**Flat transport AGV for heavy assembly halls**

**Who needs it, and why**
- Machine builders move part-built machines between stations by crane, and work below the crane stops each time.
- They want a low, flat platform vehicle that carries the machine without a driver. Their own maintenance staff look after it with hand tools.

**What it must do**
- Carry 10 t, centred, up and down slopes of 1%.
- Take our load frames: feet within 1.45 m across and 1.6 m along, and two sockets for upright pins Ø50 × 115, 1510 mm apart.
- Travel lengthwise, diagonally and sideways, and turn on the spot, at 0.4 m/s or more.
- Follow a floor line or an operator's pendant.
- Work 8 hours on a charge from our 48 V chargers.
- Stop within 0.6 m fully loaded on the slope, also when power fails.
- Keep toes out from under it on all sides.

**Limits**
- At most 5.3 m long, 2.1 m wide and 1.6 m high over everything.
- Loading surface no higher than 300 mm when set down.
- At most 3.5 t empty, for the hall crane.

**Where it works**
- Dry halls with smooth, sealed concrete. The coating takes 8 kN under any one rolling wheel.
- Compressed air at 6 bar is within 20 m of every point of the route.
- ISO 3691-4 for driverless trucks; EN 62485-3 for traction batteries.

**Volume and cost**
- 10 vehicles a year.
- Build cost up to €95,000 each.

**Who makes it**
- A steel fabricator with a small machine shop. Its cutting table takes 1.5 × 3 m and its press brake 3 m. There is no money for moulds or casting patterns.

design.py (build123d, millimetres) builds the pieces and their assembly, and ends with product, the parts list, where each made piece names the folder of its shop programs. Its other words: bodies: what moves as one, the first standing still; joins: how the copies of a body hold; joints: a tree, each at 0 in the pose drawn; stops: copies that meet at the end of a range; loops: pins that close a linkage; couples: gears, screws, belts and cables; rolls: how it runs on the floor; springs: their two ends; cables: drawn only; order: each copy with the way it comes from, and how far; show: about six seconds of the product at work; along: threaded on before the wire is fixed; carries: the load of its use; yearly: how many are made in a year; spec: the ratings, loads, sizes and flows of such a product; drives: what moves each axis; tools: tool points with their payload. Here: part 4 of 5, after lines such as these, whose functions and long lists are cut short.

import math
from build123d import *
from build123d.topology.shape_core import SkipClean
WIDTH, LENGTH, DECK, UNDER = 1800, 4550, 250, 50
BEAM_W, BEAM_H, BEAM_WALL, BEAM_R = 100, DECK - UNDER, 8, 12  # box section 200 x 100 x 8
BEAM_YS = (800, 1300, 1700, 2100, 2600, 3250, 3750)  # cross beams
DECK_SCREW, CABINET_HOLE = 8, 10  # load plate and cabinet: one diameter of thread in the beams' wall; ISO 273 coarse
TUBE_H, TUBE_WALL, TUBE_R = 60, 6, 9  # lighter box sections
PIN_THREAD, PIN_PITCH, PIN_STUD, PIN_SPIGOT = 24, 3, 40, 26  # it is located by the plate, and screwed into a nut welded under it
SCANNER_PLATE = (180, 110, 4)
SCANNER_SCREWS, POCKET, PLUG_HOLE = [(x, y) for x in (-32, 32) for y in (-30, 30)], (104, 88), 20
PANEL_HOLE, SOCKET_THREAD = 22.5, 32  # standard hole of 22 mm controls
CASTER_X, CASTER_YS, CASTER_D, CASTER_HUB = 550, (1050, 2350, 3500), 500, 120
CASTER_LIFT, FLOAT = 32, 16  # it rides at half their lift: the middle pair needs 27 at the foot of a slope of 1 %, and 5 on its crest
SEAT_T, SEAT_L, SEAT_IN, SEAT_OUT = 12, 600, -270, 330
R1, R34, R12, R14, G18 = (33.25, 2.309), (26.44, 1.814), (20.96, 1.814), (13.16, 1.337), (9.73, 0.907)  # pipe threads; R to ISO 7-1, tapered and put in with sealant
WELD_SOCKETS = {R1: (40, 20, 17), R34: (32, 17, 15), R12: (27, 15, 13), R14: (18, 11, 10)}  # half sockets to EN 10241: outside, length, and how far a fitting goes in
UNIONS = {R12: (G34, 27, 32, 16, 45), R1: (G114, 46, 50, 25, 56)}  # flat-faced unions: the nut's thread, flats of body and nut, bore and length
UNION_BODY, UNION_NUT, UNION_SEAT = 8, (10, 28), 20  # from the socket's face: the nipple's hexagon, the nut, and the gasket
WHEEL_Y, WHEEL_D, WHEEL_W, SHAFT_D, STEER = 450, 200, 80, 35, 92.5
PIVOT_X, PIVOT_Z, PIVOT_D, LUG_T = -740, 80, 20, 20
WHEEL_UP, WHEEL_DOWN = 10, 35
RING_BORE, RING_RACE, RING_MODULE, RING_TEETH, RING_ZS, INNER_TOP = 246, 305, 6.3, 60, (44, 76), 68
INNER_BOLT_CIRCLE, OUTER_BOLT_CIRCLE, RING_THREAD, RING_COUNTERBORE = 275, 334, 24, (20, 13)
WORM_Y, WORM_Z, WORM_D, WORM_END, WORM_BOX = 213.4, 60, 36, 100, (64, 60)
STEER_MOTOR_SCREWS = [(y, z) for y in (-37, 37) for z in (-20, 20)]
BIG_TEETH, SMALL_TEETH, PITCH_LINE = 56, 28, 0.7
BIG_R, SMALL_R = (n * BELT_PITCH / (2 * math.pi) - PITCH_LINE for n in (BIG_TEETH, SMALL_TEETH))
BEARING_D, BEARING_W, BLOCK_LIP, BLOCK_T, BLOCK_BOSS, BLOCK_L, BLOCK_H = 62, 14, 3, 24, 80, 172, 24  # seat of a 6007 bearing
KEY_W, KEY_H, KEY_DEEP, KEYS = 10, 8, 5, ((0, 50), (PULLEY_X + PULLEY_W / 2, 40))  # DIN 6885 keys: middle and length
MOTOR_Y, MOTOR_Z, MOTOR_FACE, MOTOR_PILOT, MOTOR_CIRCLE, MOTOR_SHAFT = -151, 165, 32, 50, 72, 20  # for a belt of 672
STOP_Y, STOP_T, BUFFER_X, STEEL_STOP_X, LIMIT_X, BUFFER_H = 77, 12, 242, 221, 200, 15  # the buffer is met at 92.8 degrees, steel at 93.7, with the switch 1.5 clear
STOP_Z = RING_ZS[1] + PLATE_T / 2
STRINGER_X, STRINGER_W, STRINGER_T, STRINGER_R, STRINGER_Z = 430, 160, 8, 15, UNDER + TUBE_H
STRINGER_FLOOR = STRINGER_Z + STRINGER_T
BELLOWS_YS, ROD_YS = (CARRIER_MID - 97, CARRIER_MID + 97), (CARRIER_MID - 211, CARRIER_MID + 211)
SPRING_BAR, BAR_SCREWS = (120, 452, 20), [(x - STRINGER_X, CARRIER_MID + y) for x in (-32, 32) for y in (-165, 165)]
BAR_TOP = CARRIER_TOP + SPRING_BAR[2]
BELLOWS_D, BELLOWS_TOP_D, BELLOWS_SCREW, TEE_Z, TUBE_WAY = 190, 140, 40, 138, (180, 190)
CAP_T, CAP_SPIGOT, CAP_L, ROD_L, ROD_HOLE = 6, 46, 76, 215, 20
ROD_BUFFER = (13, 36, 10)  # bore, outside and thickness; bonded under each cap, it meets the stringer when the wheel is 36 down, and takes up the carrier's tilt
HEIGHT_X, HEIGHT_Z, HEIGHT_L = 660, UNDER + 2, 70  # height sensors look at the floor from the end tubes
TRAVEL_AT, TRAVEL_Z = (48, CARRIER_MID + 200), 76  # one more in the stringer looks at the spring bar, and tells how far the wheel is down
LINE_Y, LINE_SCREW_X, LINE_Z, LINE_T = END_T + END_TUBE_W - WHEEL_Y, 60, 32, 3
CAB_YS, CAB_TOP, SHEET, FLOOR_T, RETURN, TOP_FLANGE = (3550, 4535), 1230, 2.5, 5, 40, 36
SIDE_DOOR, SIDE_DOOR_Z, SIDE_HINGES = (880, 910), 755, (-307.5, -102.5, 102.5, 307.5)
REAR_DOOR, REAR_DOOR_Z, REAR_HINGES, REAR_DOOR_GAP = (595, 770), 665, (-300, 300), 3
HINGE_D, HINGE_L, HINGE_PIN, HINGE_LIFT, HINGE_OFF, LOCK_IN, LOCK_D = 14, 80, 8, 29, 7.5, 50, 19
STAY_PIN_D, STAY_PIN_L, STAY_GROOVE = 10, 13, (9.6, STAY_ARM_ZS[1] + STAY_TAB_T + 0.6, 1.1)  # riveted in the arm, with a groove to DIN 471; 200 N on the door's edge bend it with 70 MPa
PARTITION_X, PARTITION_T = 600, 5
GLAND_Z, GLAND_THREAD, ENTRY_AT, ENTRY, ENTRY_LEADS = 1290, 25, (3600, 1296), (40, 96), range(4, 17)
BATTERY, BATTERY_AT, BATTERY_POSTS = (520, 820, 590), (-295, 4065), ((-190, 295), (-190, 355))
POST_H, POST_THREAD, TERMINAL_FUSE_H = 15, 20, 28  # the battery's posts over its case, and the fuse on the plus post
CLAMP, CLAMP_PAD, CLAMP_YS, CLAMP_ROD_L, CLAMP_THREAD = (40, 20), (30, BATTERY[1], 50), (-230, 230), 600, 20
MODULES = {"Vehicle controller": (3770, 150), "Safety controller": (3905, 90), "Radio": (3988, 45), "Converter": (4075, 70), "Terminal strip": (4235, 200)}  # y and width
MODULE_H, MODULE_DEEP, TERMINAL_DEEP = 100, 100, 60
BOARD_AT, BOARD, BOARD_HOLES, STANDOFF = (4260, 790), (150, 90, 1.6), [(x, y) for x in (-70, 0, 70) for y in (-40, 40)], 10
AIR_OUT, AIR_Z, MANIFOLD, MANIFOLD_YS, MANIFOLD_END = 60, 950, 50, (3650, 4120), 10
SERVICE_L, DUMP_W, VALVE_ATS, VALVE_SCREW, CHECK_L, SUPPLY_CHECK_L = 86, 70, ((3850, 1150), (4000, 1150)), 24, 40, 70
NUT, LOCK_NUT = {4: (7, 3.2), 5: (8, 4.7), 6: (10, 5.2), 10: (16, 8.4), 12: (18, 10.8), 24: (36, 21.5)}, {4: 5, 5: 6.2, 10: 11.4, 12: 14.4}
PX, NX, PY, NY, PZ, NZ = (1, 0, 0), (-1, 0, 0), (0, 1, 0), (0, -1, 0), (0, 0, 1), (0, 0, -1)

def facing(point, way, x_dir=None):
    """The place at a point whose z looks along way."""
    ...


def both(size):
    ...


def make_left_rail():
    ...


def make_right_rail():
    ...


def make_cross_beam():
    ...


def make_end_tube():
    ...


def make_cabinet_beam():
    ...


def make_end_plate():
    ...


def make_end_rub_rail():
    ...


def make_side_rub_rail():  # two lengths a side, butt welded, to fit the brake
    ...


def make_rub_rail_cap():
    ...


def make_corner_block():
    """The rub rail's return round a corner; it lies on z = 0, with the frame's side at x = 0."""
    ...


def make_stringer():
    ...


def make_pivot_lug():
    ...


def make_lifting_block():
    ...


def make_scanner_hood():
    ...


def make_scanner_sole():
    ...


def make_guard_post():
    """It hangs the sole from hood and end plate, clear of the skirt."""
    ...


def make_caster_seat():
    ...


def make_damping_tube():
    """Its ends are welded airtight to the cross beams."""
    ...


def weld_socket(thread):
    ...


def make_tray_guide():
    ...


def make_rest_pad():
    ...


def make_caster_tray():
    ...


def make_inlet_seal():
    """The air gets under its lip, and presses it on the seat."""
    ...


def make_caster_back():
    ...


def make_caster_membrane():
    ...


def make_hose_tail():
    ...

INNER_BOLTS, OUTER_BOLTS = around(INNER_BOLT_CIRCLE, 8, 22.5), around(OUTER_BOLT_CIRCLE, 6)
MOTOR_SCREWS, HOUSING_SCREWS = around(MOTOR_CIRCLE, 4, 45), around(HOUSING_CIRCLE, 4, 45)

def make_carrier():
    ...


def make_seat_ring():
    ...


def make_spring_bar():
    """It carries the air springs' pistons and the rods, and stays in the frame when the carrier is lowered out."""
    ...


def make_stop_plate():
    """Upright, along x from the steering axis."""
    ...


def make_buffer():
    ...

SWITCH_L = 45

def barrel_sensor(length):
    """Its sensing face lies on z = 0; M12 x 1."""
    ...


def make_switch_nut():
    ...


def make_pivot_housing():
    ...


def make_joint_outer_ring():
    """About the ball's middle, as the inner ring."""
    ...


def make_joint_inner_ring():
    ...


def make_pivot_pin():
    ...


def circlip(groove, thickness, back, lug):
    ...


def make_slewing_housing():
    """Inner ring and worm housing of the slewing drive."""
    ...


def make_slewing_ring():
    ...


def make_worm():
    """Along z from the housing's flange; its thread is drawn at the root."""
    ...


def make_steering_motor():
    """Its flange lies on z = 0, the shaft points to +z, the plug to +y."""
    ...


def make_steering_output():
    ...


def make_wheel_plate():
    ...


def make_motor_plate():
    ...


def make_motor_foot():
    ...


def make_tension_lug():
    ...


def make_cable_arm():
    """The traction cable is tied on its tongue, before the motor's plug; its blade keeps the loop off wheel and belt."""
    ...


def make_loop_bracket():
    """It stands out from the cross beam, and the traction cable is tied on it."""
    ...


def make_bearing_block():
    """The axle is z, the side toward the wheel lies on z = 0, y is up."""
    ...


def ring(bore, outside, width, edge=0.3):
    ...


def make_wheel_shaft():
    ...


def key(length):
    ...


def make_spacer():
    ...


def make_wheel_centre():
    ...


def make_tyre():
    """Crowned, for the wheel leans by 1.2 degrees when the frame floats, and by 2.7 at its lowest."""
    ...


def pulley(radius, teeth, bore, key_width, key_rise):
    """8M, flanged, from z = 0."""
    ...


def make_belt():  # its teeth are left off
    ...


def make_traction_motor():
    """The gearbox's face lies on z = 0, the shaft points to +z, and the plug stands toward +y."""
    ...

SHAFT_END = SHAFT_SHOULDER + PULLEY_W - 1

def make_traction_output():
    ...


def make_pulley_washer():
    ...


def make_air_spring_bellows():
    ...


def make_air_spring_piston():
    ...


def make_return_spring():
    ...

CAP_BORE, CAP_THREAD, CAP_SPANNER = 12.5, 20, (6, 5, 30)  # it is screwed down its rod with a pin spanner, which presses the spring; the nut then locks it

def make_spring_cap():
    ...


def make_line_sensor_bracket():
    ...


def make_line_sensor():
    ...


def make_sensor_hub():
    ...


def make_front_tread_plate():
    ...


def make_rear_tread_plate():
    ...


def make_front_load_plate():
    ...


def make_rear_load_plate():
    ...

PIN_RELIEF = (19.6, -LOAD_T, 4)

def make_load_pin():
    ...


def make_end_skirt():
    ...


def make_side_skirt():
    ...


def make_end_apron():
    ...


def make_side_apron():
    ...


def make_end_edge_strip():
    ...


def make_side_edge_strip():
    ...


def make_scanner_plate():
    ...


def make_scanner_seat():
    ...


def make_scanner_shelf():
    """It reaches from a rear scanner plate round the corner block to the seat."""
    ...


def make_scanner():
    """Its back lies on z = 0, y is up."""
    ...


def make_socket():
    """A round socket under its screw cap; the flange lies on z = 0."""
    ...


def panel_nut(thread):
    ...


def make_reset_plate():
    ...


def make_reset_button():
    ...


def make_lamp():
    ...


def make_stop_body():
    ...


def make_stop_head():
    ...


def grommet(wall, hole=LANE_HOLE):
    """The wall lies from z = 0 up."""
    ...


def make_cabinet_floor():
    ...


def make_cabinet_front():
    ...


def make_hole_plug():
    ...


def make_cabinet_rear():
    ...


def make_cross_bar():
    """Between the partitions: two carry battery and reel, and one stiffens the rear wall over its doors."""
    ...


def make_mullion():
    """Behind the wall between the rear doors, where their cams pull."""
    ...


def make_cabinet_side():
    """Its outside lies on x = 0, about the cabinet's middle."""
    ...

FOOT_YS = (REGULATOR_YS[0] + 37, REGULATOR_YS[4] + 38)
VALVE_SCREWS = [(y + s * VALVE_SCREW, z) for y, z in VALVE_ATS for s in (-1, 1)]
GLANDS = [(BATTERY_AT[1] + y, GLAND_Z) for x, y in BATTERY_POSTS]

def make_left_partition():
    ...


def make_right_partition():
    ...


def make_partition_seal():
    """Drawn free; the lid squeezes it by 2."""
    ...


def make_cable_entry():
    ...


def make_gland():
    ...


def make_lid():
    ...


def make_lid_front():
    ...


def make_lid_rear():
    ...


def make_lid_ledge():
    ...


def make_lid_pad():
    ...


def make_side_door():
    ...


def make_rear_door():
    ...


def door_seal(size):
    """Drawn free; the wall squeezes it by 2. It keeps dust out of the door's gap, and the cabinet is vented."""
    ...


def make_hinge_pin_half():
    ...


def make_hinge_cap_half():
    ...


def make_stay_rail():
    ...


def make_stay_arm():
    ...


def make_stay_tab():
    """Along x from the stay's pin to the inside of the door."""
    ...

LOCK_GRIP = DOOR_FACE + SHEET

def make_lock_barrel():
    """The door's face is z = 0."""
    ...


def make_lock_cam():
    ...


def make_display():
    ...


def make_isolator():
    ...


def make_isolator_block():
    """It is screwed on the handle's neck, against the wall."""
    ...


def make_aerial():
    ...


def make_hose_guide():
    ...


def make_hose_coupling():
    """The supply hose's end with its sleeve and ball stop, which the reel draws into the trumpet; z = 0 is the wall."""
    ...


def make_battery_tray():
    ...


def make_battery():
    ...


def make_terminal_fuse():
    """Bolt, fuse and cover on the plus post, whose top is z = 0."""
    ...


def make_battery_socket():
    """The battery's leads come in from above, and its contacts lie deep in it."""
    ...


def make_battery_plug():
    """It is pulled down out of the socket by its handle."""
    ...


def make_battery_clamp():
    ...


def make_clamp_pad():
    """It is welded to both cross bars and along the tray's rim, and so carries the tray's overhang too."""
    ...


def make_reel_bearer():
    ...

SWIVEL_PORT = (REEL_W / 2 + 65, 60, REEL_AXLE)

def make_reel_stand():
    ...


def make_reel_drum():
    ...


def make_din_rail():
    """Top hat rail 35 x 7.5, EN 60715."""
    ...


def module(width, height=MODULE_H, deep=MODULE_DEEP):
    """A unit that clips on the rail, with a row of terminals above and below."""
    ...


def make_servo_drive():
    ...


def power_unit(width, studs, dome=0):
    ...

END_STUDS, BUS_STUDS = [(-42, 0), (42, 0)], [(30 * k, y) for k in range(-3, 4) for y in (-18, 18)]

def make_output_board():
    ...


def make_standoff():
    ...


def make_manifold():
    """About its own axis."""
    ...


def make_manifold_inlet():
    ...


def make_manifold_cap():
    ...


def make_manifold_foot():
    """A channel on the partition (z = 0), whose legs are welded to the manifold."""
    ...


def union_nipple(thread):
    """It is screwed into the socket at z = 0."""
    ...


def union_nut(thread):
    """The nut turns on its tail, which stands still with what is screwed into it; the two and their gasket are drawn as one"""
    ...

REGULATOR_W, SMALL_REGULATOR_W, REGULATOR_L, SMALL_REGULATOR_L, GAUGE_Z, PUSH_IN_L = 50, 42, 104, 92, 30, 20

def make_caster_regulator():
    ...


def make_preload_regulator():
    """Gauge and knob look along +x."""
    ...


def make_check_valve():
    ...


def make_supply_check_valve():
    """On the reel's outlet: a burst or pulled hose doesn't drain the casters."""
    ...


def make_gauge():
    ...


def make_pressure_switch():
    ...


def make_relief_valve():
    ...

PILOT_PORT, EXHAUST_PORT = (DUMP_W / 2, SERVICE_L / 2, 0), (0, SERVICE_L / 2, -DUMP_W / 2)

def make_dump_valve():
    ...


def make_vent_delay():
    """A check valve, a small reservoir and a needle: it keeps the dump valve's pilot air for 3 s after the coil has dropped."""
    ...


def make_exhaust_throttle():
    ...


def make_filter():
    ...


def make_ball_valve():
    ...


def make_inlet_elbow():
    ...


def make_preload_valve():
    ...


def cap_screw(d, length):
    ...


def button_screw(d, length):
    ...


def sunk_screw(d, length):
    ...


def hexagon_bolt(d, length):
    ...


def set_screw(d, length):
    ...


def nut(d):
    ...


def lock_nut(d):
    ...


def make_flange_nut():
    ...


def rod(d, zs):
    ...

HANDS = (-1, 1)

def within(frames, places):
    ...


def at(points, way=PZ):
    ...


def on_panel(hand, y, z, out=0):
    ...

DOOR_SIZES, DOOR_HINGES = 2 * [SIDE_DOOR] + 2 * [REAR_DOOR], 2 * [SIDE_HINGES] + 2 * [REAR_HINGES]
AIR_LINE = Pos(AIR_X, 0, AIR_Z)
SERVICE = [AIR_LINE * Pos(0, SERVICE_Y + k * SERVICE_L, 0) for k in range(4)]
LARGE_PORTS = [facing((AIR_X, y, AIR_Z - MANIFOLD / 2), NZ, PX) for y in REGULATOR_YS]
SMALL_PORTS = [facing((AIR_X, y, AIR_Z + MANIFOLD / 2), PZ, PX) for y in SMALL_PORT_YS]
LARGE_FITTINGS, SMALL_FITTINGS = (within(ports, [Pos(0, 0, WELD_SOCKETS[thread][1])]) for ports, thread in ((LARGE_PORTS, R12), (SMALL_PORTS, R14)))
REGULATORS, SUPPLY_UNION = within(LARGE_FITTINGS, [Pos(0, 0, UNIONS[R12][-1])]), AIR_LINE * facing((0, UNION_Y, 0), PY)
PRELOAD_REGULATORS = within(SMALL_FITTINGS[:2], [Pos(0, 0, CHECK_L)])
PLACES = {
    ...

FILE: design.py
    "Manifold inlet": [AIR_LINE * facing((0, MANIFOLD_YS[1], 0), PY, PX)],
    "Manifold foot": [on_panel(1, y, AIR_Z) for y in FOOT_YS],
    "Supply socket": [AIR_LINE * facing((0, MANIFOLD_YS[1] + MANIFOLD_END, 0), PY)],
    "Regulator socket": LARGE_PORTS,
    "Small socket": SMALL_PORTS,
    "Supply union nipple": [SUPPLY_UNION],
    "Supply union nut": [SUPPLY_UNION],
    "Regulator union nipple": LARGE_FITTINGS,
    "Regulator union nut": LARGE_FITTINGS,
    "Caster regulator": REGULATORS,
    "Check valve": SMALL_FITTINGS[:2],
    "Preload regulator": PRELOAD_REGULATORS,
    "Pressure gauge": within(PRELOAD_REGULATORS, at([(SMALL_REGULATOR_W / 2, 0, GAUGE_Z)], PX)),
    "Pressure switch": SMALL_FITTINGS[3:],
    "Relief valve": SMALL_FITTINGS[2:3],
    "Dump valve": SERVICE[:1],
    "Vent delay valve": [SERVICE[0] * facing(PILOT_PORT, PX)],
    "Exhaust throttle": [SERVICE[0] * facing(EXHAUST_PORT, NZ)],
    "Air filter": SERVICE[1:2],
    "Ball valve": SERVICE[2:3],
    "Inlet elbow": SERVICE[3:],
    "Preload valve": [on_panel(1, y, z) for y, z in VALVE_ATS],
    "Valve screw": [on_panel(1, y, z, 22) for y, z in VALVE_SCREWS],
    "Wheel-down switch": [on_panel(1, y, z, 22) for y, z in VALVE_ATS],
}


def placed(piece, name):
    return [place * piece for place in PLACES[name]]


if __name__ == "__main__":
    assembly = Compound(children=[
        *placed(make_left_rail(), "Left side rail"),  # Left side rail
        *placed(make_right_rail(), "Right side rail"),  # Right side rail
        *placed(make_cross_beam(), "Cross beam"),  # Cross beam
        *placed(make_end_tube(), "End tube"),  # End tube
        *placed(make_cabinet_beam(), "Cabinet beam"),  # Cabinet beam
        *placed(make_end_plate(), "End plate"),  # End plate
        *placed(make_end_rub_rail(), "End rub rail"),  # End rub rail
        *placed(make_side_rub_rail(), "Side rub rail"),  # Side rub rail
        *placed(make_rub_rail_cap(), "Rub rail cap"),  # Rub rail cap
        *placed(make_corner_block(), "Corner block"),  # Corner block
        *placed(make_stringer(), "Stringer"),  # Stringer
        *placed(make_pivot_lug(), "Pivot lug"),  # Pivot lug
        *placed(make_loop_bracket(), "Loop bracket"),  # Loop bracket
        *placed(make_lifting_block(), "Lifting block"),  # Lifting block
        *placed(make_scanner_hood(), "Scanner hood"),  # Scanner hood
        *placed(make_scanner_sole(), "Scanner sole"),  # Scanner sole
        *placed(make_guard_post(), "Guard post"),  # Guard post
        *placed(make_caster_seat(), "Caster seat"),  # Caster seat
        *placed(make_damping_tube(), "Damping tube"),  # Damping tube
        *placed(weld_socket(R34), "Inlet socket"),  # Inlet socket
        *placed(make_tray_guide(), "Tray guide"),  # Tray guide
        *placed(make_rest_pad(), "Rest pad"),  # Rest pad
        *placed(make_caster_tray(), "Caster tray"),  # Caster tray
        *placed(make_caster_back(), "Air caster back"),  # Air caster back
        *placed(make_caster_membrane(), "Air caster membrane"),  # Air caster membrane
        *placed(make_inlet_seal(), "Inlet seal"),  # Inlet seal
        *placed(nut(10), "Tray nut"),  # Tray nut
        *placed(sunk_screw(10, 30), "Caster bolt, thread lock"),  # Caster bolt, thread lock
        *placed(cap_screw(6, 16), "Tray bolt, thread lock"),  # Tray bolt, thread lock
        *placed(make_hose_tail(), "Hose tail"),  # Hose tail
        *placed(grommet(BEAM_W), "Beam grommet"),  # Beam grommet
        *placed(make_carrier(), "Carrier"),  # Carrier
        *placed(make_seat_ring(), "Seat ring"),  # Seat ring
        *placed(cap_screw(8, 16), "Seat screw, thread lock"),  # Seat screw, thread lock
        *placed(make_spring_bar(), "Spring bar"),  # Spring bar
        *placed(sunk_screw(10, 25), "Bar screw, thread lock"),  # Bar screw, thread lock
        *placed(make_stop_plate(), "Stop plate"),  # Stop plate
        *placed(make_buffer(), "Steering buffer"),  # Steering buffer
        *placed(cap_screw(12, 16), "Steering stop screw, thread lock"),  # Steering stop screw, thread lock
        *placed(barrel_sensor(SWITCH_L), "Steering limit switch"),  # Steering limit switch
        *placed(make_switch_nut(), "Limit switch nut"),  # Limit switch nut
        *placed(make_pivot_housing(), "Pivot housing"),  # Pivot housing
        *placed(cap_screw(8, 16), "Pivot housing screw, thread lock"),  # Pivot housing screw, thread lock
        *placed(make_joint_outer_ring(), "Pivot bearing outer ring"),  # Pivot bearing outer ring
        *placed(make_joint_inner_ring(), "Pivot bearing inner ring"),  # Pivot bearing inner ring
        *placed(make_pivot_pin(), "Pivot pin"),  # Pivot pin
        *placed(cap_screw(6, 16), "Pivot screw, thread lock"),  # Pivot screw, thread lock
        *placed(make_slewing_housing(), "Slewing drive housing"),  # Slewing drive housing
        *placed(make_slewing_ring(), "Slewing ring"),  # Slewing ring
        *placed(make_worm(), "Steering worm"),  # Steering worm
        *placed(cap_screw(12, 40), "Housing bolt, thread lock"),  # Housing bolt, thread lock
        *placed(make_steering_motor(), "Steering motor"),  # Steering motor
        *placed(make_steering_output(), "Steering motor shaft"),  # Steering motor shaft
        *placed(cap_screw(5, 20), "Steering motor screw, thread lock"),  # Steering motor screw, thread lock
        *placed(make_wheel_plate(), "Wheel plate"),  # Wheel plate
        *placed(make_tension_lug(), "Tension lug"),  # Tension lug
        *placed(make_motor_plate(), "Motor plate"),  # Motor plate
        *placed(make_motor_foot(), "Motor foot"),  # Motor foot
        *placed(ring(10.5, 20, 2, 0.1), "Foot washer"),  # Foot washer
        *placed(hexagon_bolt(10, 20), "Foot bolt, thread lock"),  # Foot bolt, thread lock
        *placed(cap_screw(6, 60), "Tension screw, thread lock"),  # Tension screw, thread lock
        *placed(make_cable_arm(), "Cable arm"),  # Cable arm
        *placed(sunk_screw(4, 12), "Arm screw, thread lock"),  # Arm screw, thread lock
        *placed(cap_screw(12, 30), "Ring bolt, thread lock"),  # Ring bolt, thread lock
        *placed(make_bearing_block(), "Bearing block"),  # Bearing block
        *placed(cap_screw(10, 35), "Block screw, thread lock"),  # Block screw, thread lock
        *placed(rod(6, (0, 24)), "Block dowel"),  # Block dowel
        *placed(ring(48, BEARING_D, BEARING_W), "Wheel bearing outer ring"),  # Wheel bearing outer ring
        *placed(ring(SHAFT_D, 47.8, BEARING_W), "Wheel bearing inner ring"),  # Wheel bearing inner ring
        *placed(make_wheel_shaft(), "Wheel shaft"),  # Wheel shaft
        *placed(key(KEYS[0][1]), "Wheel key"),  # Wheel key
        *placed(key(KEYS[1][1]), "Pulley key"),  # Pulley key
        *placed(make_spacer(), "Spacer"),  # Spacer
        *placed(circlip(33, 1.5, 3.9, 5.6), "Shaft circlip"),  # Shaft circlip
        *placed(make_wheel_centre(), "Wheel centre"),  # Wheel centre
        *placed(make_tyre(), "Tyre"),  # Tyre
        *placed(pulley(BIG_R, BIG_TEETH, SHAFT_D, KEY_W, 3.3), "Wheel pulley"),  # Wheel pulley
        *placed(pulley(SMALL_R, SMALL_TEETH, MOTOR_SHAFT, 6, 2.8), "Motor pulley"),  # Motor pulley
        *placed(make_pulley_washer(), "Pulley washer"),  # Pulley washer
        *placed(cap_screw(6, 16), "Pulley screw, thread lock"),  # Pulley screw, thread lock
        *placed(make_belt(), "Toothed belt"),  # Toothed belt
        *placed(make_traction_motor(), "Traction motor"),  # Traction motor
        *placed(make_traction_output(), "Traction motor shaft"),  # Traction motor shaft
        *placed(sunk_screw(6, 25), "Traction motor screw, thread lock"),  # Traction motor screw, thread lock
        *placed(make_air_spring_bellows(), "Air spring bellows"),  # Air spring bellows
        *placed(make_air_spring_piston(), "Air spring piston"),  # Air spring piston
        *placed(cap_screw(8, 20), "Air spring screw, thread lock"),  # Air spring screw, thread lock
        *placed(rod(12, (-ROD_L, 0)), "Spring rod"),  # Spring rod
        *placed(lock_nut(12), "Rod nut"),  # Rod nut
        *placed(make_flange_nut(), "Stop nut"),  # Stop nut
        *placed(make_return_spring(), "Return spring"),  # Return spring
        *placed(ring(*ROD_BUFFER), "Rod buffer"),  # Rod buffer
        *placed(make_spring_cap(), "Spring cap"),  # Spring cap
        *placed(make_line_sensor_bracket(), "Line sensor bracket"),  # Line sensor bracket
        *placed(make_line_sensor(), "Line sensor"),  # Line sensor
        *placed(cap_screw(5, 12), "Line sensor screw, thread lock"),  # Line sensor screw, thread lock
        *placed(cap_screw(6, 10), "Bracket screw, thread lock"),  # Bracket screw, thread lock
        *placed(barrel_sensor(HEIGHT_L), "Height sensor"),  # Height sensor
        *placed(make_switch_nut(), "Height sensor nut"),  # Height sensor nut
        *placed(barrel_sensor(HEIGHT_L), "Travel sensor"),  # Travel sensor
        *placed(make_switch_nut(), "Travel sensor nut"),  # Travel sensor nut
        *placed(make_sensor_hub(), "Sensor hub"),  # Sensor hub
        *placed(cap_screw(5, 12), "Hub screw"),  # Hub screw
        *placed(grommet(FLOOR_T), "Grommet"),  # Grommet
        *placed(grommet(STRINGER_T), "Stringer grommet"),  # Stringer grommet
        *placed(make_front_tread_plate(), "Front tread plate"),  # Front tread plate
        *placed(make_rear_tread_plate(), "Rear tread plate"),  # Rear tread plate
        *placed(sunk_screw(6, 16), "Tread screw"),  # Tread screw
        *placed(make_front_load_plate(), "Front load plate"),  # Front load plate
        *placed(make_rear_load_plate(), "Rear load plate"),  # Rear load plate
        *placed(sunk_screw(DECK_SCREW, 25), "Load plate screw"),  # Load plate screw
        *placed(make_load_pin(), "Load pin"),  # Load pin
        *placed(nut(PIN_THREAD), "Pin nut"),  # Pin nut
        *placed(make_end_skirt(), "End skirt"),  # End skirt
        *placed(make_side_skirt(), "Side skirt"),  # Side skirt
        *placed(button_screw(6, 12), "End skirt screw, thread lock"),  # End skirt screw, thread lock
        *placed(button_screw(6, 12), "Side skirt screw, thread lock"),  # Side skirt screw, thread lock
        *placed(make_end_apron(), "End apron"),  # End apron
        *placed(make_side_apron(), "Side apron"),  # Side apron
        *placed(make_end_edge_strip(), "End edge strip"),  # End edge strip
        *placed(make_side_edge_strip(), "Side edge strip"),  # Side edge strip
        *placed(sunk_screw(4, 12), "End strip screw, thread lock"),  # End strip screw, thread lock
        *placed(sunk_screw(4, 12), "Side strip screw, thread lock"),  # Side strip screw, thread lock
        *placed(make_scanner_plate(), "Scanner plate"),  # Scanner plate
        *placed(make_scanner_shelf(), "Scanner shelf"),  # Scanner shelf
        *placed(make_scanner_seat(), "Scanner seat"),  # Scanner seat
        *placed(grommet(SCANNER_PLATE[2], PLUG_HOLE), "Scanner grommet"),  # Scanner grommet
        *placed(make_scanner(), "Safety scanner"),  # Safety scanner
        *placed(cap_screw(5, 12), "Scanner screw, thread lock"),  # Scanner screw, thread lock
        *placed(button_screw(6, 12), "Scanner plate screw, thread lock"),  # Scanner plate screw, thread lock
        *placed(make_socket(), "Pendant socket"),  # Pendant socket
        *placed(make_socket(), "Charging socket"),  # Charging socket
        *placed(panel_nut(SOCKET_THREAD), "Socket nut"),  # Socket nut
        *placed(make_reset_plate(), "Reset plate"),  # Reset plate
        *placed(make_reset_button(), "Reset button"),  # Reset button
        *placed(panel_nut(22), "Panel nut"),  # Panel nut
        *placed(make_cabinet_floor(), "Cabinet floor"),  # Cabinet floor
        *placed(make_cabinet_front(), "Cabinet front"),  # Cabinet front
        *placed(make_cabinet_rear(), "Cabinet rear"),  # Cabinet rear
        *placed(make_cabinet_side(), "Cabinet side"),  # Cabinet side
        *placed(make_left_partition(), "Left partition"),  # Left partition
        *placed(make_right_partition(), "Right partition"),  # Right partition
        *placed(make_cross_bar(), "Cross bar"),  # Cross bar
        *placed(make_mullion(), "Mullion"),  # Mullion
        *placed(cap_screw(DECK_SCREW, 16), "Cabinet bolt, thread lock"),  # Cabinet bolt, thread lock
        *placed(grommet(PARTITION_T), "Partition grommet"),  # Partition grommet
        *placed(make_partition_seal(), "Partition seal"),  # Partition seal
        *placed(make_cable_entry(), "Cable entry"),  # Cable entry
        *placed(make_gland(), "Battery gland"),  # Battery gland
        *placed(make_hole_plug(), "Hole plug"),  # Hole plug
        *placed(make_lid(), "Lid"),  # Lid
        *placed(make_lid_front(), "Lid front"),  # Lid front
        *placed(make_lid_rear(), "Lid rear"),  # Lid rear
        *placed(make_lid_ledge(), "Lid ledge"),  # Lid ledge
        *placed(make_lid_pad(), "Lid pad"),  # Lid pad
        *placed(set_screw(10, 10), "Lid plug, thread lock"),  # Lid plug, thread lock
        *placed(cap_screw(6, 10), "Lid screw, thread lock"),  # Lid screw, thread lock
        *placed(make_side_door(), "Side door"),  # Side door
        *placed(make_rear_door(), "Rear door"),  # Rear door
        *placed(door_seal(SIDE_DOOR), "Side door seal"),  # Side door seal
        *placed(door_seal(REAR_DOOR), "Rear door seal"),  # Rear door seal
        *placed(make_hinge_pin_half(), "Hinge pin half"),  # Hinge pin half
        *placed(make_hinge_cap_half(), "Hinge cap half"),  # Hinge cap half
        *placed(make_stay_rail(), "Stay rail"),  # Stay rail
        *placed(make_stay_arm(), "Stay arm"),  # Stay arm
        *placed(make_stay_tab(), "Stay tab"),  # Stay tab
        *placed(circlip(STAY_GROOVE[0], 1, 1.8, 3.3), "Stay circlip"),  # Stay circlip
        *placed(make_lock_barrel(), "Lock barrel"),  # Lock barrel
        *placed(make_lock_cam(), "Lock cam"),  # Lock cam
        *placed(panel_nut(LOCK_D), "Lock nut"),  # Lock nut
        *placed(make_stop_body(), "Emergency stop body"),  # Emergency stop body
        *placed(make_stop_head(), "Emergency stop head"),  # Emergency stop head
        *placed(make_lamp(), "Warning lamp"),  # Warning lamp
        *placed(make_display(), "Operator panel"),  # Operator panel
        *placed(button_screw(4, 20), "Operator panel screw"),  # Operator panel screw
        *placed(lock_nut(4), "Operator panel nut"),  # Operator panel nut
        *placed(make_isolator(), "Isolator handle"),  # Isolator handle
        *placed(make_isolator_block(), "Isolator contacts"),  # Isolator contacts
        *placed(make_aerial(), "Aerial"),  # Aerial
        *placed(make_hose_guide(), "Hose guide"),  # Hose guide
        *placed(cap_screw(6, 20), "Hose guide screw"),  # Hose guide screw
        *placed(make_hose_coupling(), "Hose coupling"),  # Hose coupling
        *placed(make_battery_tray(), "Battery tray"),  # Battery tray
        *placed(make_battery(), "Battery"),  # Battery
        *placed(make_terminal_fuse(), "Terminal fuse"),  # Terminal fuse
        *placed(make_battery_socket(), "Battery socket"),  # Battery socket
        *placed(make_battery_plug(), "Battery plug"),  # Battery plug
        *placed(cap_screw(5, 40), "Battery socket screw, thread lock"),  # Battery socket screw, thread lock
        *placed(make_battery_clamp(), "Battery clamp"),  # Battery clamp
        *placed(make_clamp_pad(), "Clamp pad"),  # Clamp pad
        *placed(rod(10, (-CLAMP_ROD_L, 0)), "Clamp rod"),  # Clamp rod
        *placed(lock_nut(10), "Clamp nut"),  # Clamp nut
        *placed(make_reel_bearer(), "Reel bearer"),  # Reel bearer
        *placed(make_reel_stand(), "Reel stand"),  # Reel stand
        *placed(make_reel_drum(), "Reel drum"),  # Reel drum
        *placed(cap_screw(10, 20), "Reel bolt, thread lock"),  # Reel bolt, thread lock
        *placed(make_supply_check_valve(), "Supply check valve"),  # Supply check valve
        *placed(make_din_rail(), "Mounting rail"),  # Mounting rail
        *placed(button_screw(5, 6), "Rail screw, thread lock"),  # Rail screw, thread lock
        *placed(module(MODULES["Vehicle controller"][1]), "Vehicle controller"),  # Vehicle controller
        *placed(module(MODULES["Safety controller"][1]), "Safety controller"),  # Safety controller
        *placed(module(MODULES["Radio"][1]), "Radio"),  # Radio
        *placed(module(MODULES["Converter"][1]), "Converter"),  # Converter
        *placed(module(MODULES["Terminal strip"][1], deep=TERMINAL_DEEP), "Terminal strip"),  # Terminal strip
        *placed(make_servo_drive(), "Servo drive"),  # Servo drive
        *placed(power_unit(110, END_STUDS), "Main fuse"),  # Main fuse
        *placed(power_unit(110, END_STUDS), "Charge fuse"),  # Charge fuse
        *placed(power_unit(110, END_STUDS), "Converter fuse"),  # Converter fuse
        *placed(power_unit(110, END_STUDS, 40), "Precharge relay"),  # Precharge relay
        *placed(power_unit(110, END_STUDS, 54), "Main contactor"),  # Main contactor
        *placed(power_unit(210, BUS_STUDS), "Distribution block"),  # Distribution block
        *placed(cap_screw(5, 10), "Panel screw, thread lock"),  # Panel screw, thread lock
        *placed(make_output_board(), "Output board"),  # Output board
        *placed(make_standoff(), "Standoff"),  # Standoff
        *placed(cap_screw(3, 6), "Board screw"),  # Board screw
        *placed(make_manifold(), "Manifold"),  # Manifold
        *placed(make_manifold_cap(), "Manifold cap"),  # Manifold cap
        *placed(make_manifold_inlet(), "Manifold inlet"),  # Manifold inlet
        *placed(make_manifold_foot(), "Manifold foot"),  # Manifold foot
        *placed(weld_socket(R1), "Supply socket"),  # Supply socket
        *placed(weld_socket(R12), "Regulator socket"),  # Regulator socket
        *placed(weld_socket(R14), "Small socket"),  # Small socket
        *placed(union_nipple(R1), "Supply union nipple"),  # Supply union nipple
        *placed(union_nut(R1), "Supply union nut"),  # Supply union nut
        *placed(union_nipple(R12), "Regulator union nipple"),  # Regulator union nipple
        *placed(union_nut(R12), "Regulator union nut"),  # Regulator union nut
        *placed(make_caster_regulator(), "Caster regulator"),  # Caster regulator
        *placed(make_check_valve(), "Check valve"),  # Check valve
        *placed(make_preload_regulator(), "Preload regulator"),  # Preload regulator
        *placed(make_gauge(), "Pressure gauge"),  # Pressure gauge
        *placed(make_pressure_switch(), "Pressure switch"),  # Pressure switch
        *placed(make_relief_valve(), "Relief valve"),  # Relief valve
        *placed(make_dump_valve(), "Dump valve"),  # Dump valve
        *placed(make_vent_delay(), "Vent delay valve"),  # Vent delay valve
        *placed(make_exhaust_throttle(), "Exhaust throttle"),  # Exhaust throttle
        *placed(make_filter(), "Air filter"),  # Air filter
        *placed(make_ball_valve(), "Ball valve"),  # Ball valve
        *placed(make_inlet_elbow(), "Inlet elbow"),  # Inlet elbow
        *placed(make_preload_valve(), "Preload valve"),  # Preload valve
        *placed(cap_screw(4, 30), "Valve screw"),  # Valve screw
        *placed(make_pressure_switch(), "Wheel-down switch"),  # Wheel-down switch
    ])

# ======== Product

S235, S355, DC01, ALUMINIUM = "mild steel S235", "structural steel S355", "steel DC01", "aluminium 5052-H32"
YELLOW, GREY, ZINC, BLACKENED = "#e3a306 paint", "grey paint", "zinc steel", "blackened steel"
AIR_CASTER = "air caster 500, pneumatic membrane actuator, 30 kN, lift 32 mm"
AIR_SPRING = "air spring 190, pneumatic actuator, 10.6 kN at 6 bar"
PIVOT_BEARING = "spherical plain bearing GE 20, 20 x 35 x 16, maintenance-free"
SLEWING_DRIVE = "slewing drive with worm gearbox 60:1, ring 390, sealed four-point bearing"
STEERING_MOTOR = "servo motor 48 V 400 W 3000 rpm with absolute safety encoder and planetary gearbox 10:1"
TRACTION_MOTOR = "gearmotor 72 N m: servo motor 48 V 1000 W 3000 rpm with safety encoder, spring brake 5 N m and planetary gearbox 32:1"
WHEEL_BEARING = "ball bearing 6007-2RS, 35 x 62 x 14"
DRIVE_WHEEL = "crowned polyurethane drive wheel 200 x 80, bore 35 H7 with keyway"
DOOR_HINGE = "weld-on bullet hinge 14 x 80"
DOOR_STAY = "weld-on door stay, arm 20 x 8 x 320 with a riveted pin of 10 and its stud in a slotted rail"
PRESSURE_SWITCH = "pressure switch R1/4, 1 to 10 bar, 24 V, closes on pressure"
DOOR_LOCK = "quarter-turn cam lock 19, cam 40"
STOP_BUTTON = "mushroom emergency stop for a 22.5 hole, 2 NC contacts, 24 V 3 A, turn to release"
ISOLATOR_SWITCH = "changeover battery isolator switch DRIVE-OFF-CHARGE, 48 V 200 A, with an early-break auxiliary contact closed in CHARGE"
BATTERY_CONNECTOR = "battery connector DIN 43589, 2 poles, 48 V 160 A, socket and plug with handle"
DISTANCE_SENSOR = "ultrasonic distance sensor M12 x 1, 20 to 150 mm, 24 V 0.7 W"
HOSE_REEL = "spring-driven hose reel with 25 m of 25 mm air hose, rewind brake and end-of-hose switch"


def made(folder, material, finish, **more):
    return {"folder": folder, "material": material, "finish": finish, **more}


def bought(name, material, finish, grams, threads=None, **more):
    return {"bought": name, "material": material, "finish": finish, "grams": grams, **({"threads": threads} if threads else {}), **more}


def standard(name, finish=None):
    return {"bought": name, **({"finish": finish} if finish else {})}


def male(d, pitch, z0, z1):
    return [{"male": True, "d": d, "pitch": pitch, "from": [0, 0, z0], "to": [0, 0, z1]}]


def female(d, pitch, mouths, way, depth):
    return [{"male": False, "d": d, "pitch": pitch, "from": list(p), "to": list(Vector(p) + Vector(way) * depth)} for p in mouths]


def pipe_thread(thread):
    return male(*thread, 0, -WELD_SOCKETS[thread][2])


def socket_piece(size, thread, grams, finish=ZINC):
    return bought(f"weld-on half socket Rp{size}, EN 10241", S235, finish, grams, female(*thread, [(0, 0, 0)], PZ, WELD_SOCKETS[thread][1]))


def nipple_piece(name, thread, grams):
    return bought(f"nipple of a flat-faced pipe union {name}", "brass", "brass", grams, pipe_thread(thread) + male(*UNIONS[thread][0], UNION_SEAT, UNION_BODY))


def union_nut_piece(name, thread, grams):
    threads = female(*UNIONS[thread][0], [(0, 0, UNION_NUT[0])], PZ, UNION_SEAT - UNION_NUT[0]) + female(*thread, [(0, 0, UNIONS[thread][-1])], NZ, WELD_SOCKETS[thread][1])
    return bought(f"swivel nut, gasket and tail of a flat-faced pipe union {name}", "brass", "brass", grams, threads)


CONTROL_THREAD = male(22, 1.5, 0, -20)
SERVICE_THREADS = [{"male": True, "d": R1[0], "pitch": R1[1], "from": [0, 0, 0], "to": [0, -WELD_SOCKETS[R1][2], 0]}] + female(*R1, [(0, SERVICE_L, 0)], NY, WELD_SOCKETS[R1][1])

pieces = {
    "Left side rail": made("left_side_rail", S355, YELLOW),
    "Right side rail": made("right_side_rail", S355, YELLOW),
    "Cross beam": made("cross_beam", S355, YELLOW),
    "End tube": made("end_tube", S355, YELLOW, threads=female(12, 1, [(x, 0, UNDER + TUBE_H) for x in both(2 * HEIGHT_X)], NZ, TUBE_WALL)),
    "Cabinet beam": made("cabinet_beam", S355, YELLOW),
    "End plate": made("end_plate", S235, YELLOW),
    "End rub rail": made("end_rub_rail", S235, YELLOW),
    "Side rub rail": made("side_rub_rail", S235, YELLOW),
    "Rub rail cap": made("rub_rail_cap", S235, YELLOW),
    "Corner block": made("corner_block", S235, YELLOW),
    "Stringer": made("stringer", S355, YELLOW, threads=female(12, 1, [(*TRAVEL_AT, STRINGER_FLOOR)], NZ, STRINGER_T)),
    "Pivot lug": made("pivot_lug", S235, YELLOW),
    "Loop bracket": made("loop_bracket", S235, YELLOW),
    "Lifting block": made("lifting_block", S235, YELLOW),
    "Scanner hood": made("scanner_hood", S235, YELLOW),
    "Scanner sole": made("scanner_sole", S235, YELLOW),
    "Guard post": made("guard_post", S235, YELLOW),
    "Caster seat": made("caster_seat", S355, YELLOW),
    "Damping tube": made("damping_tube", S355, YELLOW),
    "Inlet socket": socket_piece("3/4", R34, 35, YELLOW),
    "Tray guide": made("tray_guide", S235, YELLOW),
    "Rest pad": made("rest_pad", S235, "black paint"),
    "Caster tray": made("caster_tray", S235, ZINC),
    "Air caster back": bought(AIR_CASTER, "steel", "zinc steel", 6500),
    "Air caster membrane": bought(AIR_CASTER, "polyurethane", "#b4531e plastic", 650),
    "Inlet seal": bought("moulded NBR lip seal 66 x 28 for the inlet of a slide-in air caster, 6 bar", "rubber", "black rubber", 11),
    "Tray nut": standard("ISO4032 M10", "bare steel"),
    "Caster bolt, thread lock": standard("ISO10642 M10x30"),
    "Tray bolt, thread lock": standard("ISO4762 M6x16"),
    "Hose tail": bought("hose fitting R3/4 for 19 mm hose", "brass", "brass", 120, pipe_thread(R34)),

    "Beam grommet": bought("push-in cable sleeve 40 x 100, bore 34", "rubber", "black rubber", 45),
    "Carrier": made("carrier", S235, GREY),
    "Seat ring": made("seat_ring", S355, BLACKENED),
    "Seat screw, thread lock": standard("ISO4762 M8x16"),
    "Spring bar": made("spring_bar", S355, GREY, threads=female(12, 1.75, [(-STRINGER_X, y, BAR_TOP) for y in ROD_YS], NZ, SPRING_BAR[2])),
    "Bar screw, thread lock": standard("ISO10642 M10x25"),
    "Stop plate": made("stop_plate", S355, GREY, threads=female(12, 1, [(LIMIT_X, -STOP_T / 2, STOP_Z)], PY, STOP_T)),
    "Steering buffer": bought("rubber buffer 20 x 15, stud M6", "rubber", "black rubber", 10, male(6, 1, 0, -10)),
    "Steering stop screw, thread lock": standard("ISO4762 M12x16"),
    "Steering limit switch": bought("inductive proximity switch M12 x 1, range 8 mm, 24 V 0.3 W", "brass", "nickel", 22, male(12, 1, 0.5, SWITCH_L - 8)),
    "Limit switch nut": bought("lock nut M12 x 1", "brass", "nickel", 4, female(12, 1, [(0, 0, 0)], PZ, 4)),
    "Pivot housing": made("pivot_housing", "steel C45", BLACKENED),
    "Pivot housing screw, thread lock": standard("ISO4762 M8x16"),
    "Pivot bearing outer ring": bought(PIVOT_BEARING, "steel", "steel", 32),
    "Pivot bearing inner ring": bought(PIVOT_BEARING, "steel", "steel", 33),
    "Pivot pin": made("pivot_pin", "alloy steel 42CrMo4", BLACKENED),
    "Pivot screw, thread lock": standard("ISO4762 M6x16"),
    "Slewing drive housing": bought(SLEWING_DRIVE, "cast iron", "dark grey paint", 13000, female(5, 0.8, [(-WORM_END, WORM_Y + y, WORM_Z + z) for y, z in STEER_MOTOR_SCREWS], PX, 14)),
    "Slewing ring": bought(SLEWING_DRIVE, "steel", "steel", 9500, female(12, 1.75, [(x, y, RING_ZS[1]) for x, y in OUTER_BOLTS], NZ, RING_THREAD)),
    "Steering worm": bought(SLEWING_DRIVE, "steel", "steel", 1500),
    "Housing bolt, thread lock": standard("ISO4762 M12x40"),
    "Steering motor": bought(STEERING_MOTOR, "aluminium", "black paint", 2800),
    "Steering motor shaft": bought(STEERING_MOTOR, "steel", "steel", 65),
    "Steering motor screw, thread lock": standard("ISO4762 M5x20"),
    "Wheel plate": made("wheel_plate", S235, GREY),
    "Tension lug": made("tension_lug", S235, GREY),
    "Motor plate": made("motor_plate", S235, GREY),
    "Motor foot": made("motor_foot", S235, GREY),
    "Foot washer": standard("ISO7089 M10"),
    "Foot bolt, thread lock": standard("ISO4017 M10x20"),
    "Tension screw, thread lock": standard("ISO4762 M6x60"),
    "Cable arm": made("cable_arm", S235, GREY),
    "Arm screw, thread lock": standard("ISO10642 M4x12"),
    "Ring bolt, thread lock": standard("ISO4762 M12x30"),
    "Bearing block": made("bearing_block", "steel C45", BLACKENED),
    "Block screw, thread lock": standard("ISO4762 M10x35"),
    "Block dowel": standard("ISO2338 6x24"),
    "Wheel bearing outer ring": bought(WHEEL_BEARING, "steel", "steel", 95),
    "Wheel bearing inner ring": bought(WHEEL_BEARING, "steel", "steel", 60),
    "Wheel shaft": made("wheel_shaft", "alloy steel 42CrMo4", BLACKENED),
    "Wheel key": bought("parallel key DIN 6885 A 10 x 8 x 50", "steel", "steel", 30),
    "Pulley key": bought("parallel key DIN 6885 A 10 x 8 x 40", "steel", "steel", 24),
    "Spacer": made("spacer", "free-cutting steel 11SMnPb30", BLACKENED),
    "Shaft circlip": bought("shaft circlip DIN 471 35 x 1.5", "spring steel", "blackened steel", 4, flexible=True),
    "Wheel centre": bought(DRIVE_WHEEL, "cast iron", "grey paint", 5800),
    "Tyre": bought(DRIVE_WHEEL, "polyurethane", "#b4531e plastic", 1050),
    "Wheel pulley": bought("timing pulley 8M, 56 teeth, 36 mm belt, bore 35, keyway", "cast iron", "blackened steel", 4600),
    "Motor pulley": bought("timing pulley 8M, 28 teeth, 36 mm belt, bore 20, keyway", "steel", "blackened steel", 1160),
    "Pulley washer": made("pulley_washer", S235, ZINC),
    "Pulley screw, thread lock": standard("ISO4762 M6x16"),
    "Toothed belt": bought("polyurethane timing belt 8M, 8 mm pitch, 36 wide, 672 long, carbon cords", "rubber", "black rubber", 115),
    "Traction motor": bought(TRACTION_MOTOR, "aluminium", "black paint", 7500, female(6, 1, [(x, y, 0) for x, y in MOTOR_SCREWS], NZ, 16)),
    "Traction motor shaft": bought(TRACTION_MOTOR, "steel", "steel", 270, female(6, 1, [(0, 0, SHAFT_END)], NZ, 18)),
    "Traction motor screw, thread lock": standard("ISO10642 M6x25"),
    "Air spring bellows": bought(AIR_SPRING, "aluminium", "black rubber", 1200, female(8, 1.25, [(0, s * BELLOWS_SCREW, STRINGER_Z) for s in HANDS], NZ, 15)),
    "Air spring piston": bought(AIR_SPRING, "aluminium", "aluminium", 700, male(12, 1.75, BAR_TOP, BAR_TOP - 14)),
    "Air spring screw, thread lock": standard("ISO4762 M8x20"),
    "Spring rod": standard("ROD M12x215 8.8"),
    "Rod nut": standard("ISO7040 M12"),
    "Stop nut": bought("flange lock nut DIN 6926 M12", "steel", "zinc steel", 23, female(12, 1.75, [(0, 0, 0)], PZ, NUT[12][1])),
    "Return spring": made("return_spring", "spring steel", BLACKENED),
    "Rod buffer": bought("polyurethane buffer washer 13 x 36 x 10, 90 Shore A", "polyurethane", "#b4531e plastic", 11),
    "Spring cap": made("spring_cap", "free-cutting steel 11SMnPb30", ZINC, threads=female(12, 1.75, [(0, 0, CAP_L)], NZ, CAP_THREAD)),
    "Line sensor bracket": made("line_sensor_bracket", S235, ZINC),
    "Line sensor": bought("optical line sensor 24 V 3 W, CAN", "aluminium", "black paint", 300, female(5, 0.8, [(s * LINE_SCREW_X, 0, LINE_Z) for s in HANDS], NY, 12)),
    "Line sensor screw, thread lock": standard("ISO4762 M5x12"),
    "Bracket screw, thread lock": standard("ISO4762 M6x10"),
    "Height sensor": bought(DISTANCE_SENSOR, "brass", "nickel", 30, male(12, 1, 0.5, HEIGHT_L - 8)),
    "Height sensor nut": bought("lock nut M12 x 1", "brass", "nickel", 4, female(12, 1, [(0, 0, 0)], PZ, 4)),
    "Travel sensor": bought(DISTANCE_SENSOR, "brass", "nickel", 30, male(12, 1, 0.5, HEIGHT_L - 8)),
    "Travel sensor nut": bought("lock nut M12 x 1", "brass", "nickel", 4, female(12, 1, [(0, 0, 0)], PZ, 4)),
    "Sensor hub": bought("sensor hub 24 V, 11 M12 ports and a trunk, safety bus", "PA6", "grey plastic", 350),
    "Hub screw": standard("ISO4762 M5x12"),
    "Grommet": bought("rubber grommet 40 x 34 for 5 mm", "rubber", "black rubber", 6),
    "Stringer grommet": bought("rubber grommet 40 x 34 for 8 mm", "rubber", "black rubber", 7),
    "Front tread plate": made("front_tread_plate", ALUMINIUM, "aluminium"),
    "Rear tread plate": made("rear_tread_plate", ALUMINIUM, YELLOW),
    "Tread screw": standard("ISO10642 M6x16"),
    "Front load plate": made("front_load_plate", S355, "#4d4540 paint"),
    "Rear load plate": made("rear_load_plate", S355, "#4d4540 paint"),
    "Load plate screw": standard("ISO10642 M8x25", "blackened steel"),
    "Load pin": made("load_pin", "steel C45", BLACKENED, threads=male(PIN_THREAD, PIN_PITCH, PIN_RELIEF[1], -PIN_STUD)),
    "Pin nut": standard("ISO4032 M24", "bare steel"),
    "End skirt": made("end_skirt", S235, "black paint"),
    "Side skirt": made("side_skirt", S235, "black paint"),
    "End skirt screw, thread lock": standard("ISO7380 M6x12"),
    "Side skirt screw, thread lock": standard("ISO7380 M6x12"),
    "End apron": made("end_apron", "rubber EPDM", "black rubber"),
    "Side apron": made("side_apron", "rubber EPDM", "black rubber"),
    "End edge strip": made("end_edge_strip", "aluminium 6063-T6", "aluminium"),
    "Side edge strip": made("side_edge_strip", "aluminium 6063-T6", "aluminium"),
    "End strip screw, thread lock": standard("ISO10642 M4x12"),
    "Side strip screw, thread lock": standard("ISO10642 M4x12"),
    "Scanner plate": made("scanner_plate", S235, "black paint"),
    "Scanner shelf": made("scanner_shelf", S235, "black paint"),
    "Scanner seat": made("scanner_seat", S235, "black paint"),
    "Scanner grommet": bought("rubber grommet 20 x 14 for 4 mm", "rubber", "black rubber", 2),
    "Safety scanner": bought("safety laser scanner 24 V 6 W, 270 degrees, switched fields to 5.5 m", "aluminium", "#1b1b20 paint", 650, female(5, 0.8, [(x, y, 0) for x, y in SCANNER_SCREWS], PZ, 12)),
    "Scanner screw, thread lock": standard("ISO4762 M5x12"),
    "Scanner plate screw, thread lock": standard("ISO7380 M6x12"),
    "Pendant socket": bought("round panel socket M32, 7 poles, with cap", "PA6", "black plastic", 90, male(SOCKET_THREAD, 1.5, 0, -28)),
    "Charging socket": bought("round charging socket M32, 2 poles 48 V 80 A, 2 pilot contacts that part first and a plug-in switch, with cap", "PA6", "black plastic", 110, male(SOCKET_THREAD, 1.5, 0, -28)),
    "Socket nut": bought("panel nut M32 x 1.5", "brass", "nickel", 18, female(SOCKET_THREAD, 1.5, [(0, 0, 0)], PZ, 5)),
    "Reset plate": made("reset_plate", ALUMINIUM, "grey paint"),
    "Reset button": bought("push button 22 mm, stainless, 1 NO, 24 V 3 A", "stainless steel", "stainless steel", 60, CONTROL_THREAD),
    "Panel nut": bought("panel nut M22 x 1.5", "brass", "nickel", 12, female(22, 1.5, [(0, 0, 0)], PZ, 5)),
    "Cabinet floor": made("cabinet_floor", S235, YELLOW),
    "Cabinet front": made("cabinet_front", DC01, YELLOW),
    "Cabinet rear": made("cabinet_rear", DC01, YELLOW),
    "Cabinet side": made("cabinet_side", DC01, YELLOW),
    "Left partition": made("left_partition", S235, YELLOW, threads=female(GLAND_THREAD, 1.5, [(0, y, z) for y, z in GLANDS], PX, PARTITION_T)),
    "Right partition": made("right_partition", S235, YELLOW),
    "Cross bar": made("cross_bar", S355, YELLOW),
    "Mullion": made("mullion", S235, YELLOW),
    "Cabinet bolt, thread lock": standard("ISO4762 M8x16"),
    "Partition grommet": bought("rubber grommet 40 x 34 for 5 mm", "rubber", "black rubber", 6),
    "Partition seal": bought("EPDM edge seal with hollow bulb, 12 x 18, for 5 mm, 1.3 m", "rubber EPDM", "black rubber", 110),
    "Cable entry": bought("push-in rubber cable entry plate 40 x 96, 13 leads of 5, IP65", "rubber", "grey plastic", 50),
    "Battery gland": bought("brass cable gland M25 x 1.5, cable 10 to 17 mm, IP68", "brass", "nickel", 60, male(GLAND_THREAD, 1.5, 0, -8)),
    "Hole plug": bought("hole plug 16 mm, domed head 20, panel 0.8 to 3.2", "pa66", "black plastic", 0.9),
    "Lid": made("lid", DC01, YELLOW),
    "Lid front": made("lid_front", DC01, YELLOW),
    "Lid rear": made("lid_rear", DC01, YELLOW),
    "Lid ledge": made("lid_ledge", S235, YELLOW),
    "Lid pad": made("lid_pad", S235, YELLOW),
    "Lid plug, thread lock": standard("ISO4026 M10x10"),
    "Lid screw, thread lock": standard("ISO4762 M6x10"),
    "Side door": made("side_door", DC01, YELLOW),
    "Rear door": made("rear_door", DC01, YELLOW),
    "Side door seal": bought("self-adhesive hollow EPDM door seal 11 x 16, 3.5 m", "rubber EPDM", "black rubber", 110),
    "Rear door seal": bought("self-adhesive hollow EPDM door seal 11 x 16, 2.7 m", "rubber EPDM", "black rubber", 85),
    "Hinge pin half": bought(DOOR_HINGE, "mild steel S235", "#4a3410 paint", 57),
    "Hinge cap half": bought(DOOR_HINGE, "mild steel S235", "#4a3410 paint", 35),
    "Stay rail": bought(DOOR_STAY, S235, YELLOW, 165),
    "Stay arm": bought(DOOR_STAY, S235, ZINC, 440),
    "Stay tab": made("stay_tab", S235, YELLOW),
    "Stay circlip": bought("shaft circlip DIN 471 10 x 1", "spring steel", "blackened steel", 0.4, flexible=True),
    "Lock barrel": bought(DOOR_LOCK, "zinc", "black paint", 28, male(LOCK_D, 1, 0, -LOCK_GRIP)),
    "Lock cam": bought(DOOR_LOCK, "steel", "zinc steel", 38),
    "Lock nut": bought("panel nut M19 x 1", "steel", "zinc steel", 10, female(LOCK_D, 1, [(0, 0, 0)], PZ, 5)),
    "Emergency stop body": bought(STOP_BUTTON, "PA6", "black plastic", 40, CONTROL_THREAD),
    "Emergency stop head": bought(STOP_BUTTON, "PA6", "red plastic", 16),
    "Warning lamp": bought("signal lamp 22 mm, LED, 24 V 0.5 W, amber", "PC", "#a85a10 plastic", 25, CONTROL_THREAD),
    "Operator panel": bought("operator panel with display and keys, 24 V 8 W, CAN", "ABS", "light grey plastic", 800),
    "Operator panel screw": standard("ISO7380 M4x20"),
    "Operator panel nut": standard("ISO10511 M4"),
    "Isolator handle": bought(ISOLATOR_SWITCH, "PA6", "red plastic", 80, CONTROL_THREAD),
    "Isolator contacts": bought(ISOLATOR_SWITCH, "PA6", "black plastic", 420, female(22, 1.5, [(0, 0, -SHEET)], NZ, 20)),
    "Aerial": bought("panel aerial 2.4 GHz, M22", "ABS", "black plastic", 60, CONTROL_THREAD),
    "Hose guide": made("hose_guide", "acetal (POM)", "black plastic"),
    "Hose guide screw": standard("ISO4762 M6x20"),
    "Hose coupling": bought("air supply plug R1 with hose-rupture valve, ball stop and kink sleeve", "brass", "brass", 1400),
    "Battery tray": made("battery_tray", S235, YELLOW),
    "Battery": bought("sealed lead-acid gel traction battery 48 V 400 Ah", "steel", "dark grey paint", 600000, female(10, 1.5, [(*BATTERY_POSTS[1], BATTERY[2] + POST_H)], NZ, POST_THREAD)),
    "Terminal fuse": bought("battery terminal fuse 160 A 80 V, breaks 20 kA, with M10 bolt and cover", "PA6", "red plastic", 110, male(10, 1.5, 0, 4 - POST_THREAD)),
    "Battery socket": bought(BATTERY_CONNECTOR, "PA6", "black plastic", 300),
    "Battery plug": bought(BATTERY_CONNECTOR, "PA6", "black plastic", 330),
    "Battery socket screw, thread lock": standard("ISO4762 M5x40"),
    "Battery clamp": made("battery_clamp", S235, ZINC),
    "Clamp pad": made("clamp_pad", S235, YELLOW, threads=female(10, 1.5, [(0, y, CLAMP_PAD[2]) for y in CLAMP_YS], NZ, CLAMP_THREAD + 3)),
    "Clamp rod": standard("ROD M10x600"),
    "Clamp nut": standard("ISO7040 M10"),
    "Reel bearer": made("reel_bearer", S235, YELLOW),
    "Reel stand": bought(HOSE_REEL, "steel", "blue paint", 36000, female(*R1, [SWIVEL_PORT], NY, WELD_SOCKETS[R1][1])),
    "Reel drum": bought(HOSE_REEL, "steel", "dark grey paint", 48000),
    "Reel bolt, thread lock": standard("ISO4762 M10x20"),
    "Supply check valve": bought("pneumatic non-return valve R1, soft seat, with tail for 25 mm hose", "brass", "nickel", 620, pipe_thread(R1)),
    "Mounting rail": bought("top hat rail 35 x 7.5, 720 long", "steel", "zinc steel", 260),
    "Rail screw, thread lock": standard("ISO7380 M5x6"),
    "Vehicle controller": bought("vehicle controller 24 V 20 W, CAN, rail clip", "ABS", "dark grey plastic", 900),
    "Safety controller": bought("safety controller with relay outputs, two channels, safety bus and CAN, 24 V 8 W, rail clip", "ABS", "yellow plastic", 550),
    "Radio": bought("radio receiver 24 V 4 W with aerial socket, rail clip", "ABS", "grey plastic", 280),
    "Converter": bought("DC-DC converter 48 V to 24 V, 480 W, rail clip", "aluminium", "aluminium", 1100),
    "Terminal strip": bought("terminal strip, 19 ways with fuses, rail clip", "PA6", "grey plastic", 500),
    "Servo drive": bought("servo drive 48 V, 30 A, 75 A peak, separate 24 V logic supply, CAN, safe torque off, safely limited speed and safe position", "aluminium", "dark grey paint", 1500),
    "Main fuse": bought("fuse 125 A 80 V in a holder", "PA6", "black plastic", 300),
    "Charge fuse": bought("fuse 80 A 80 V in a holder", "PA6", "black plastic", 300),
    "Converter fuse": bought("fuse 15 A 80 V in a holder", "PA6", "black plastic", 300),
    "Precharge relay": bought("precharge relay 48 V 10 A with resistor 22 ohm 50 W, coil 24 V 1 W", "PA6", "black plastic", 320),
    "Main contactor": bought("contactor 48 V 200 A with mirror contact, coil 24 V 8 W", "PA6", "black plastic", 600),
    "Distribution block": bought("distribution block, two poles, 160 A, with a 40 A fuse in each way", "PA6", "grey plastic", 800),
    "Panel screw, thread lock": standard("ISO4762 M5x10"),
    "Output board": made("output_board", "FR4", "green"),
    "Standoff": bought("hexagon standoff M3 x 10, male and female", "brass", "nickel", 2.2, male(3, 0.5, 0, -6) + female(3, 0.5, [(0, 0, STANDOFF)], NZ, 7)),
    "Board screw": standard("ISO4762 M3x6"),
    "Manifold": made("manifold", S355, ZINC),
    "Manifold cap": made("manifold_cap", S235, ZINC),
    "Manifold inlet": made("manifold_inlet", S235, ZINC),
    "Manifold foot": made("manifold_foot", S235, ZINC),
    "Supply socket": socket_piece("1", R1, 60),
    "Regulator socket": socket_piece("1/2", R12, 27),
    "Small socket": socket_piece("1/4", R14, 10),
    "Supply union nipple": nipple_piece("R1 x G1 1/4", R1, 230),
    "Supply union nut": union_nut_piece("G1 1/4 x Rp1", R1, 400),
    "Regulator union nipple": nipple_piece("R1/2 x G3/4", R12, 80),
    "Regulator union nut": union_nut_piece("G3/4 x Rp1/2", R12, 120),
    "Caster regulator": bought("proportional air pressure regulator R1/2 with pressure sensor, 0.02 to 2.1 bar, 24 V 4 W, CAN, holds its pressure without power, 19 mm hose tail", "aluminium", "dark grey paint", 850, pipe_thread(R12)),
    "Check valve": bought("pneumatic non-return valve R1/4, male and female, soft seat", "brass", "nickel", 85, pipe_thread(R14) + female(*R14, [(0, 0, CHECK_L)], NZ, 12)),
    "Preload regulator": bought("relieving air pressure regulator R1/4, 0.5 to 7 bar, with push-in outlet for 8 mm tube", "aluminium", "dark grey paint", 360, pipe_thread(R14) + female(*G18, [(SMALL_REGULATOR_W / 2, 0, GAUGE_Z)], NX, 10)),
    "Pressure gauge": bought("air gauge, 40 dial, 0 to 10 bar, G1/8 at the back", "brass", "white plastic", 60, male(*G18, 0, -8)),
    "Pressure switch": bought(PRESSURE_SWITCH, "stainless steel", "stainless steel", 140, pipe_thread(R14)),
    "Relief valve": bought("safety relief valve R1/4, set to 8 bar", "brass", "brass", 95, pipe_thread(R14)),
    "Dump valve": bought("3/2 solenoid dump valve R1, air piloted, 24 V 8 W, vents without power, pilot port G1/8, exhaust Rp1/2", "aluminium", "blue paint", 1200,
                         SERVICE_THREADS + female(*G18, [PILOT_PORT], NX, 10) + female(*R12, [EXHAUST_PORT], PZ, WELD_SOCKETS[R12][1])),
    "Vent delay valve": bought("pneumatic off-delay valve G1/8 with reservoir, 0.5 to 5 s, set to 3 s and sealed", "aluminium", "grey paint", 160, male(*G18, 0, -8)),
    "Exhaust throttle": bought("exhaust flow control valve R1/2 with silencer, set to 20 mm2", "brass", "brass", 130, pipe_thread(R12)),
    "Air filter": bought("compressed air filter R1, 40 micron, with wall bracket", "aluminium", "grey paint", 1500, SERVICE_THREADS),
    "Ball valve": bought("ball valve R1, male and female, lever, DN 25", "brass", "nickel", 700, SERVICE_THREADS),
    "Inlet elbow": bought("hose fitting elbow R1 for 25 mm hose", "brass", "brass", 520, SERVICE_THREADS[:1]),
    "Preload valve": bought("pneumatic solenoid valve 3/2, Rp1/4, 24 V 3 W, open at rest, with hand override", "aluminium", "aluminium", 200, female(*R14, [(0, 0, 22)], NZ, 12)),
    "Valve screw": standard("ISO4762 M4x30"),
    "Wheel-down switch": bought(PRESSURE_SWITCH, "stainless steel", "stainless steel", 140, pipe_thread(R14)),
}


def every(*names):
    return [f"{name}-{k + 1}" for name in names for k in range(len(PLACES[name]))]


def share(k, count, *names):
    """The copies of these pieces that belong to number k (from 0) of count like groups."""
    return [copy for name in names for copy in every(name)[k * len(PLACES[name]) // count:(k + 1) * len(PLACES[name]) // count]]


def one(name, k=0):
    return f"{name}-{k + 1}"


def pairs(first, second, kind):
    """Joins, each of the first copies to its share of the second."""
    return [[copy, second[k * len(second) // len(first)], kind] for k, copy in enumerate(first)]


def point(frame, p=(0, 0, 0)):
    return [round(v, 3) for v in (frame * Pos(p)).position]


def heading(frame, way=PZ):
    return [round(v, 5) for v in (frame * Pos(way)).position - frame.position]


def put(copies, way=None, travel=None, frame=Location()):
    return {"put": copies, **({"from": heading(frame, way), "travel": travel} if way else {})}


def put_via(copies, frame, *moves):
    """Several straight moves, from its place outward."""
    return {"put": copies, "path": [heading(frame, move) for move in moves]}


def group(name, steps, way, travel, frame=Location()):
    return [{"group": name, "steps": steps}, put(["@" + name], way, travel, frame)]


def driven_in(name, travel=60, numbers=None):
    """Steps for copies that go in along their own axes; those that point the same way share a step."""
    ways = {}
    for k in range(len(PLACES[name])) if numbers is None else numbers:
        ways.setdefault(tuple(heading(PLACES[name][k])), []).append(one(name, k))
    return [put(copies, way, travel) for way, copies in ways.items()]


END_NAMES, DOOR_NAMES = ("front", "rear"), ("left door", "right door", "rear left door", "rear right door")
DOOR_COPIES, SEAL_COPIES = every("Side door", "Rear door"), every("Side door seal", "Rear door seal")
HINGE_NUMBERS = [range(sum(map(len, DOOR_HINGES[:k])), sum(map(len, DOOR_HINGES[:k + 1]))) for k in range(4)]
HINGE_WALLS = every("Cabinet side") + 2 * every("Cabinet rear")
RAILS = every("Left side rail", "Right side rail")
SEAT_BEAMS = [[one("Cross beam", k) for k, y in enumerate(BEAM_YS) if abs(y - row) < SEAT_L / 2] for row in CASTER_YS for hand in HANDS]
PRELOAD = [round(math.degrees(math.asin(mm / PIVOT_X)), 2) for mm in (WHEEL_UP, -WHEEL_DOWN, -FLOAT)]  # lifted, lowest, and on the floor when afloat

bodies = {"membranes": every("Air caster membrane"), "frame": [], "reel": every("Reel drum"), "hose end": every("Hose coupling")}
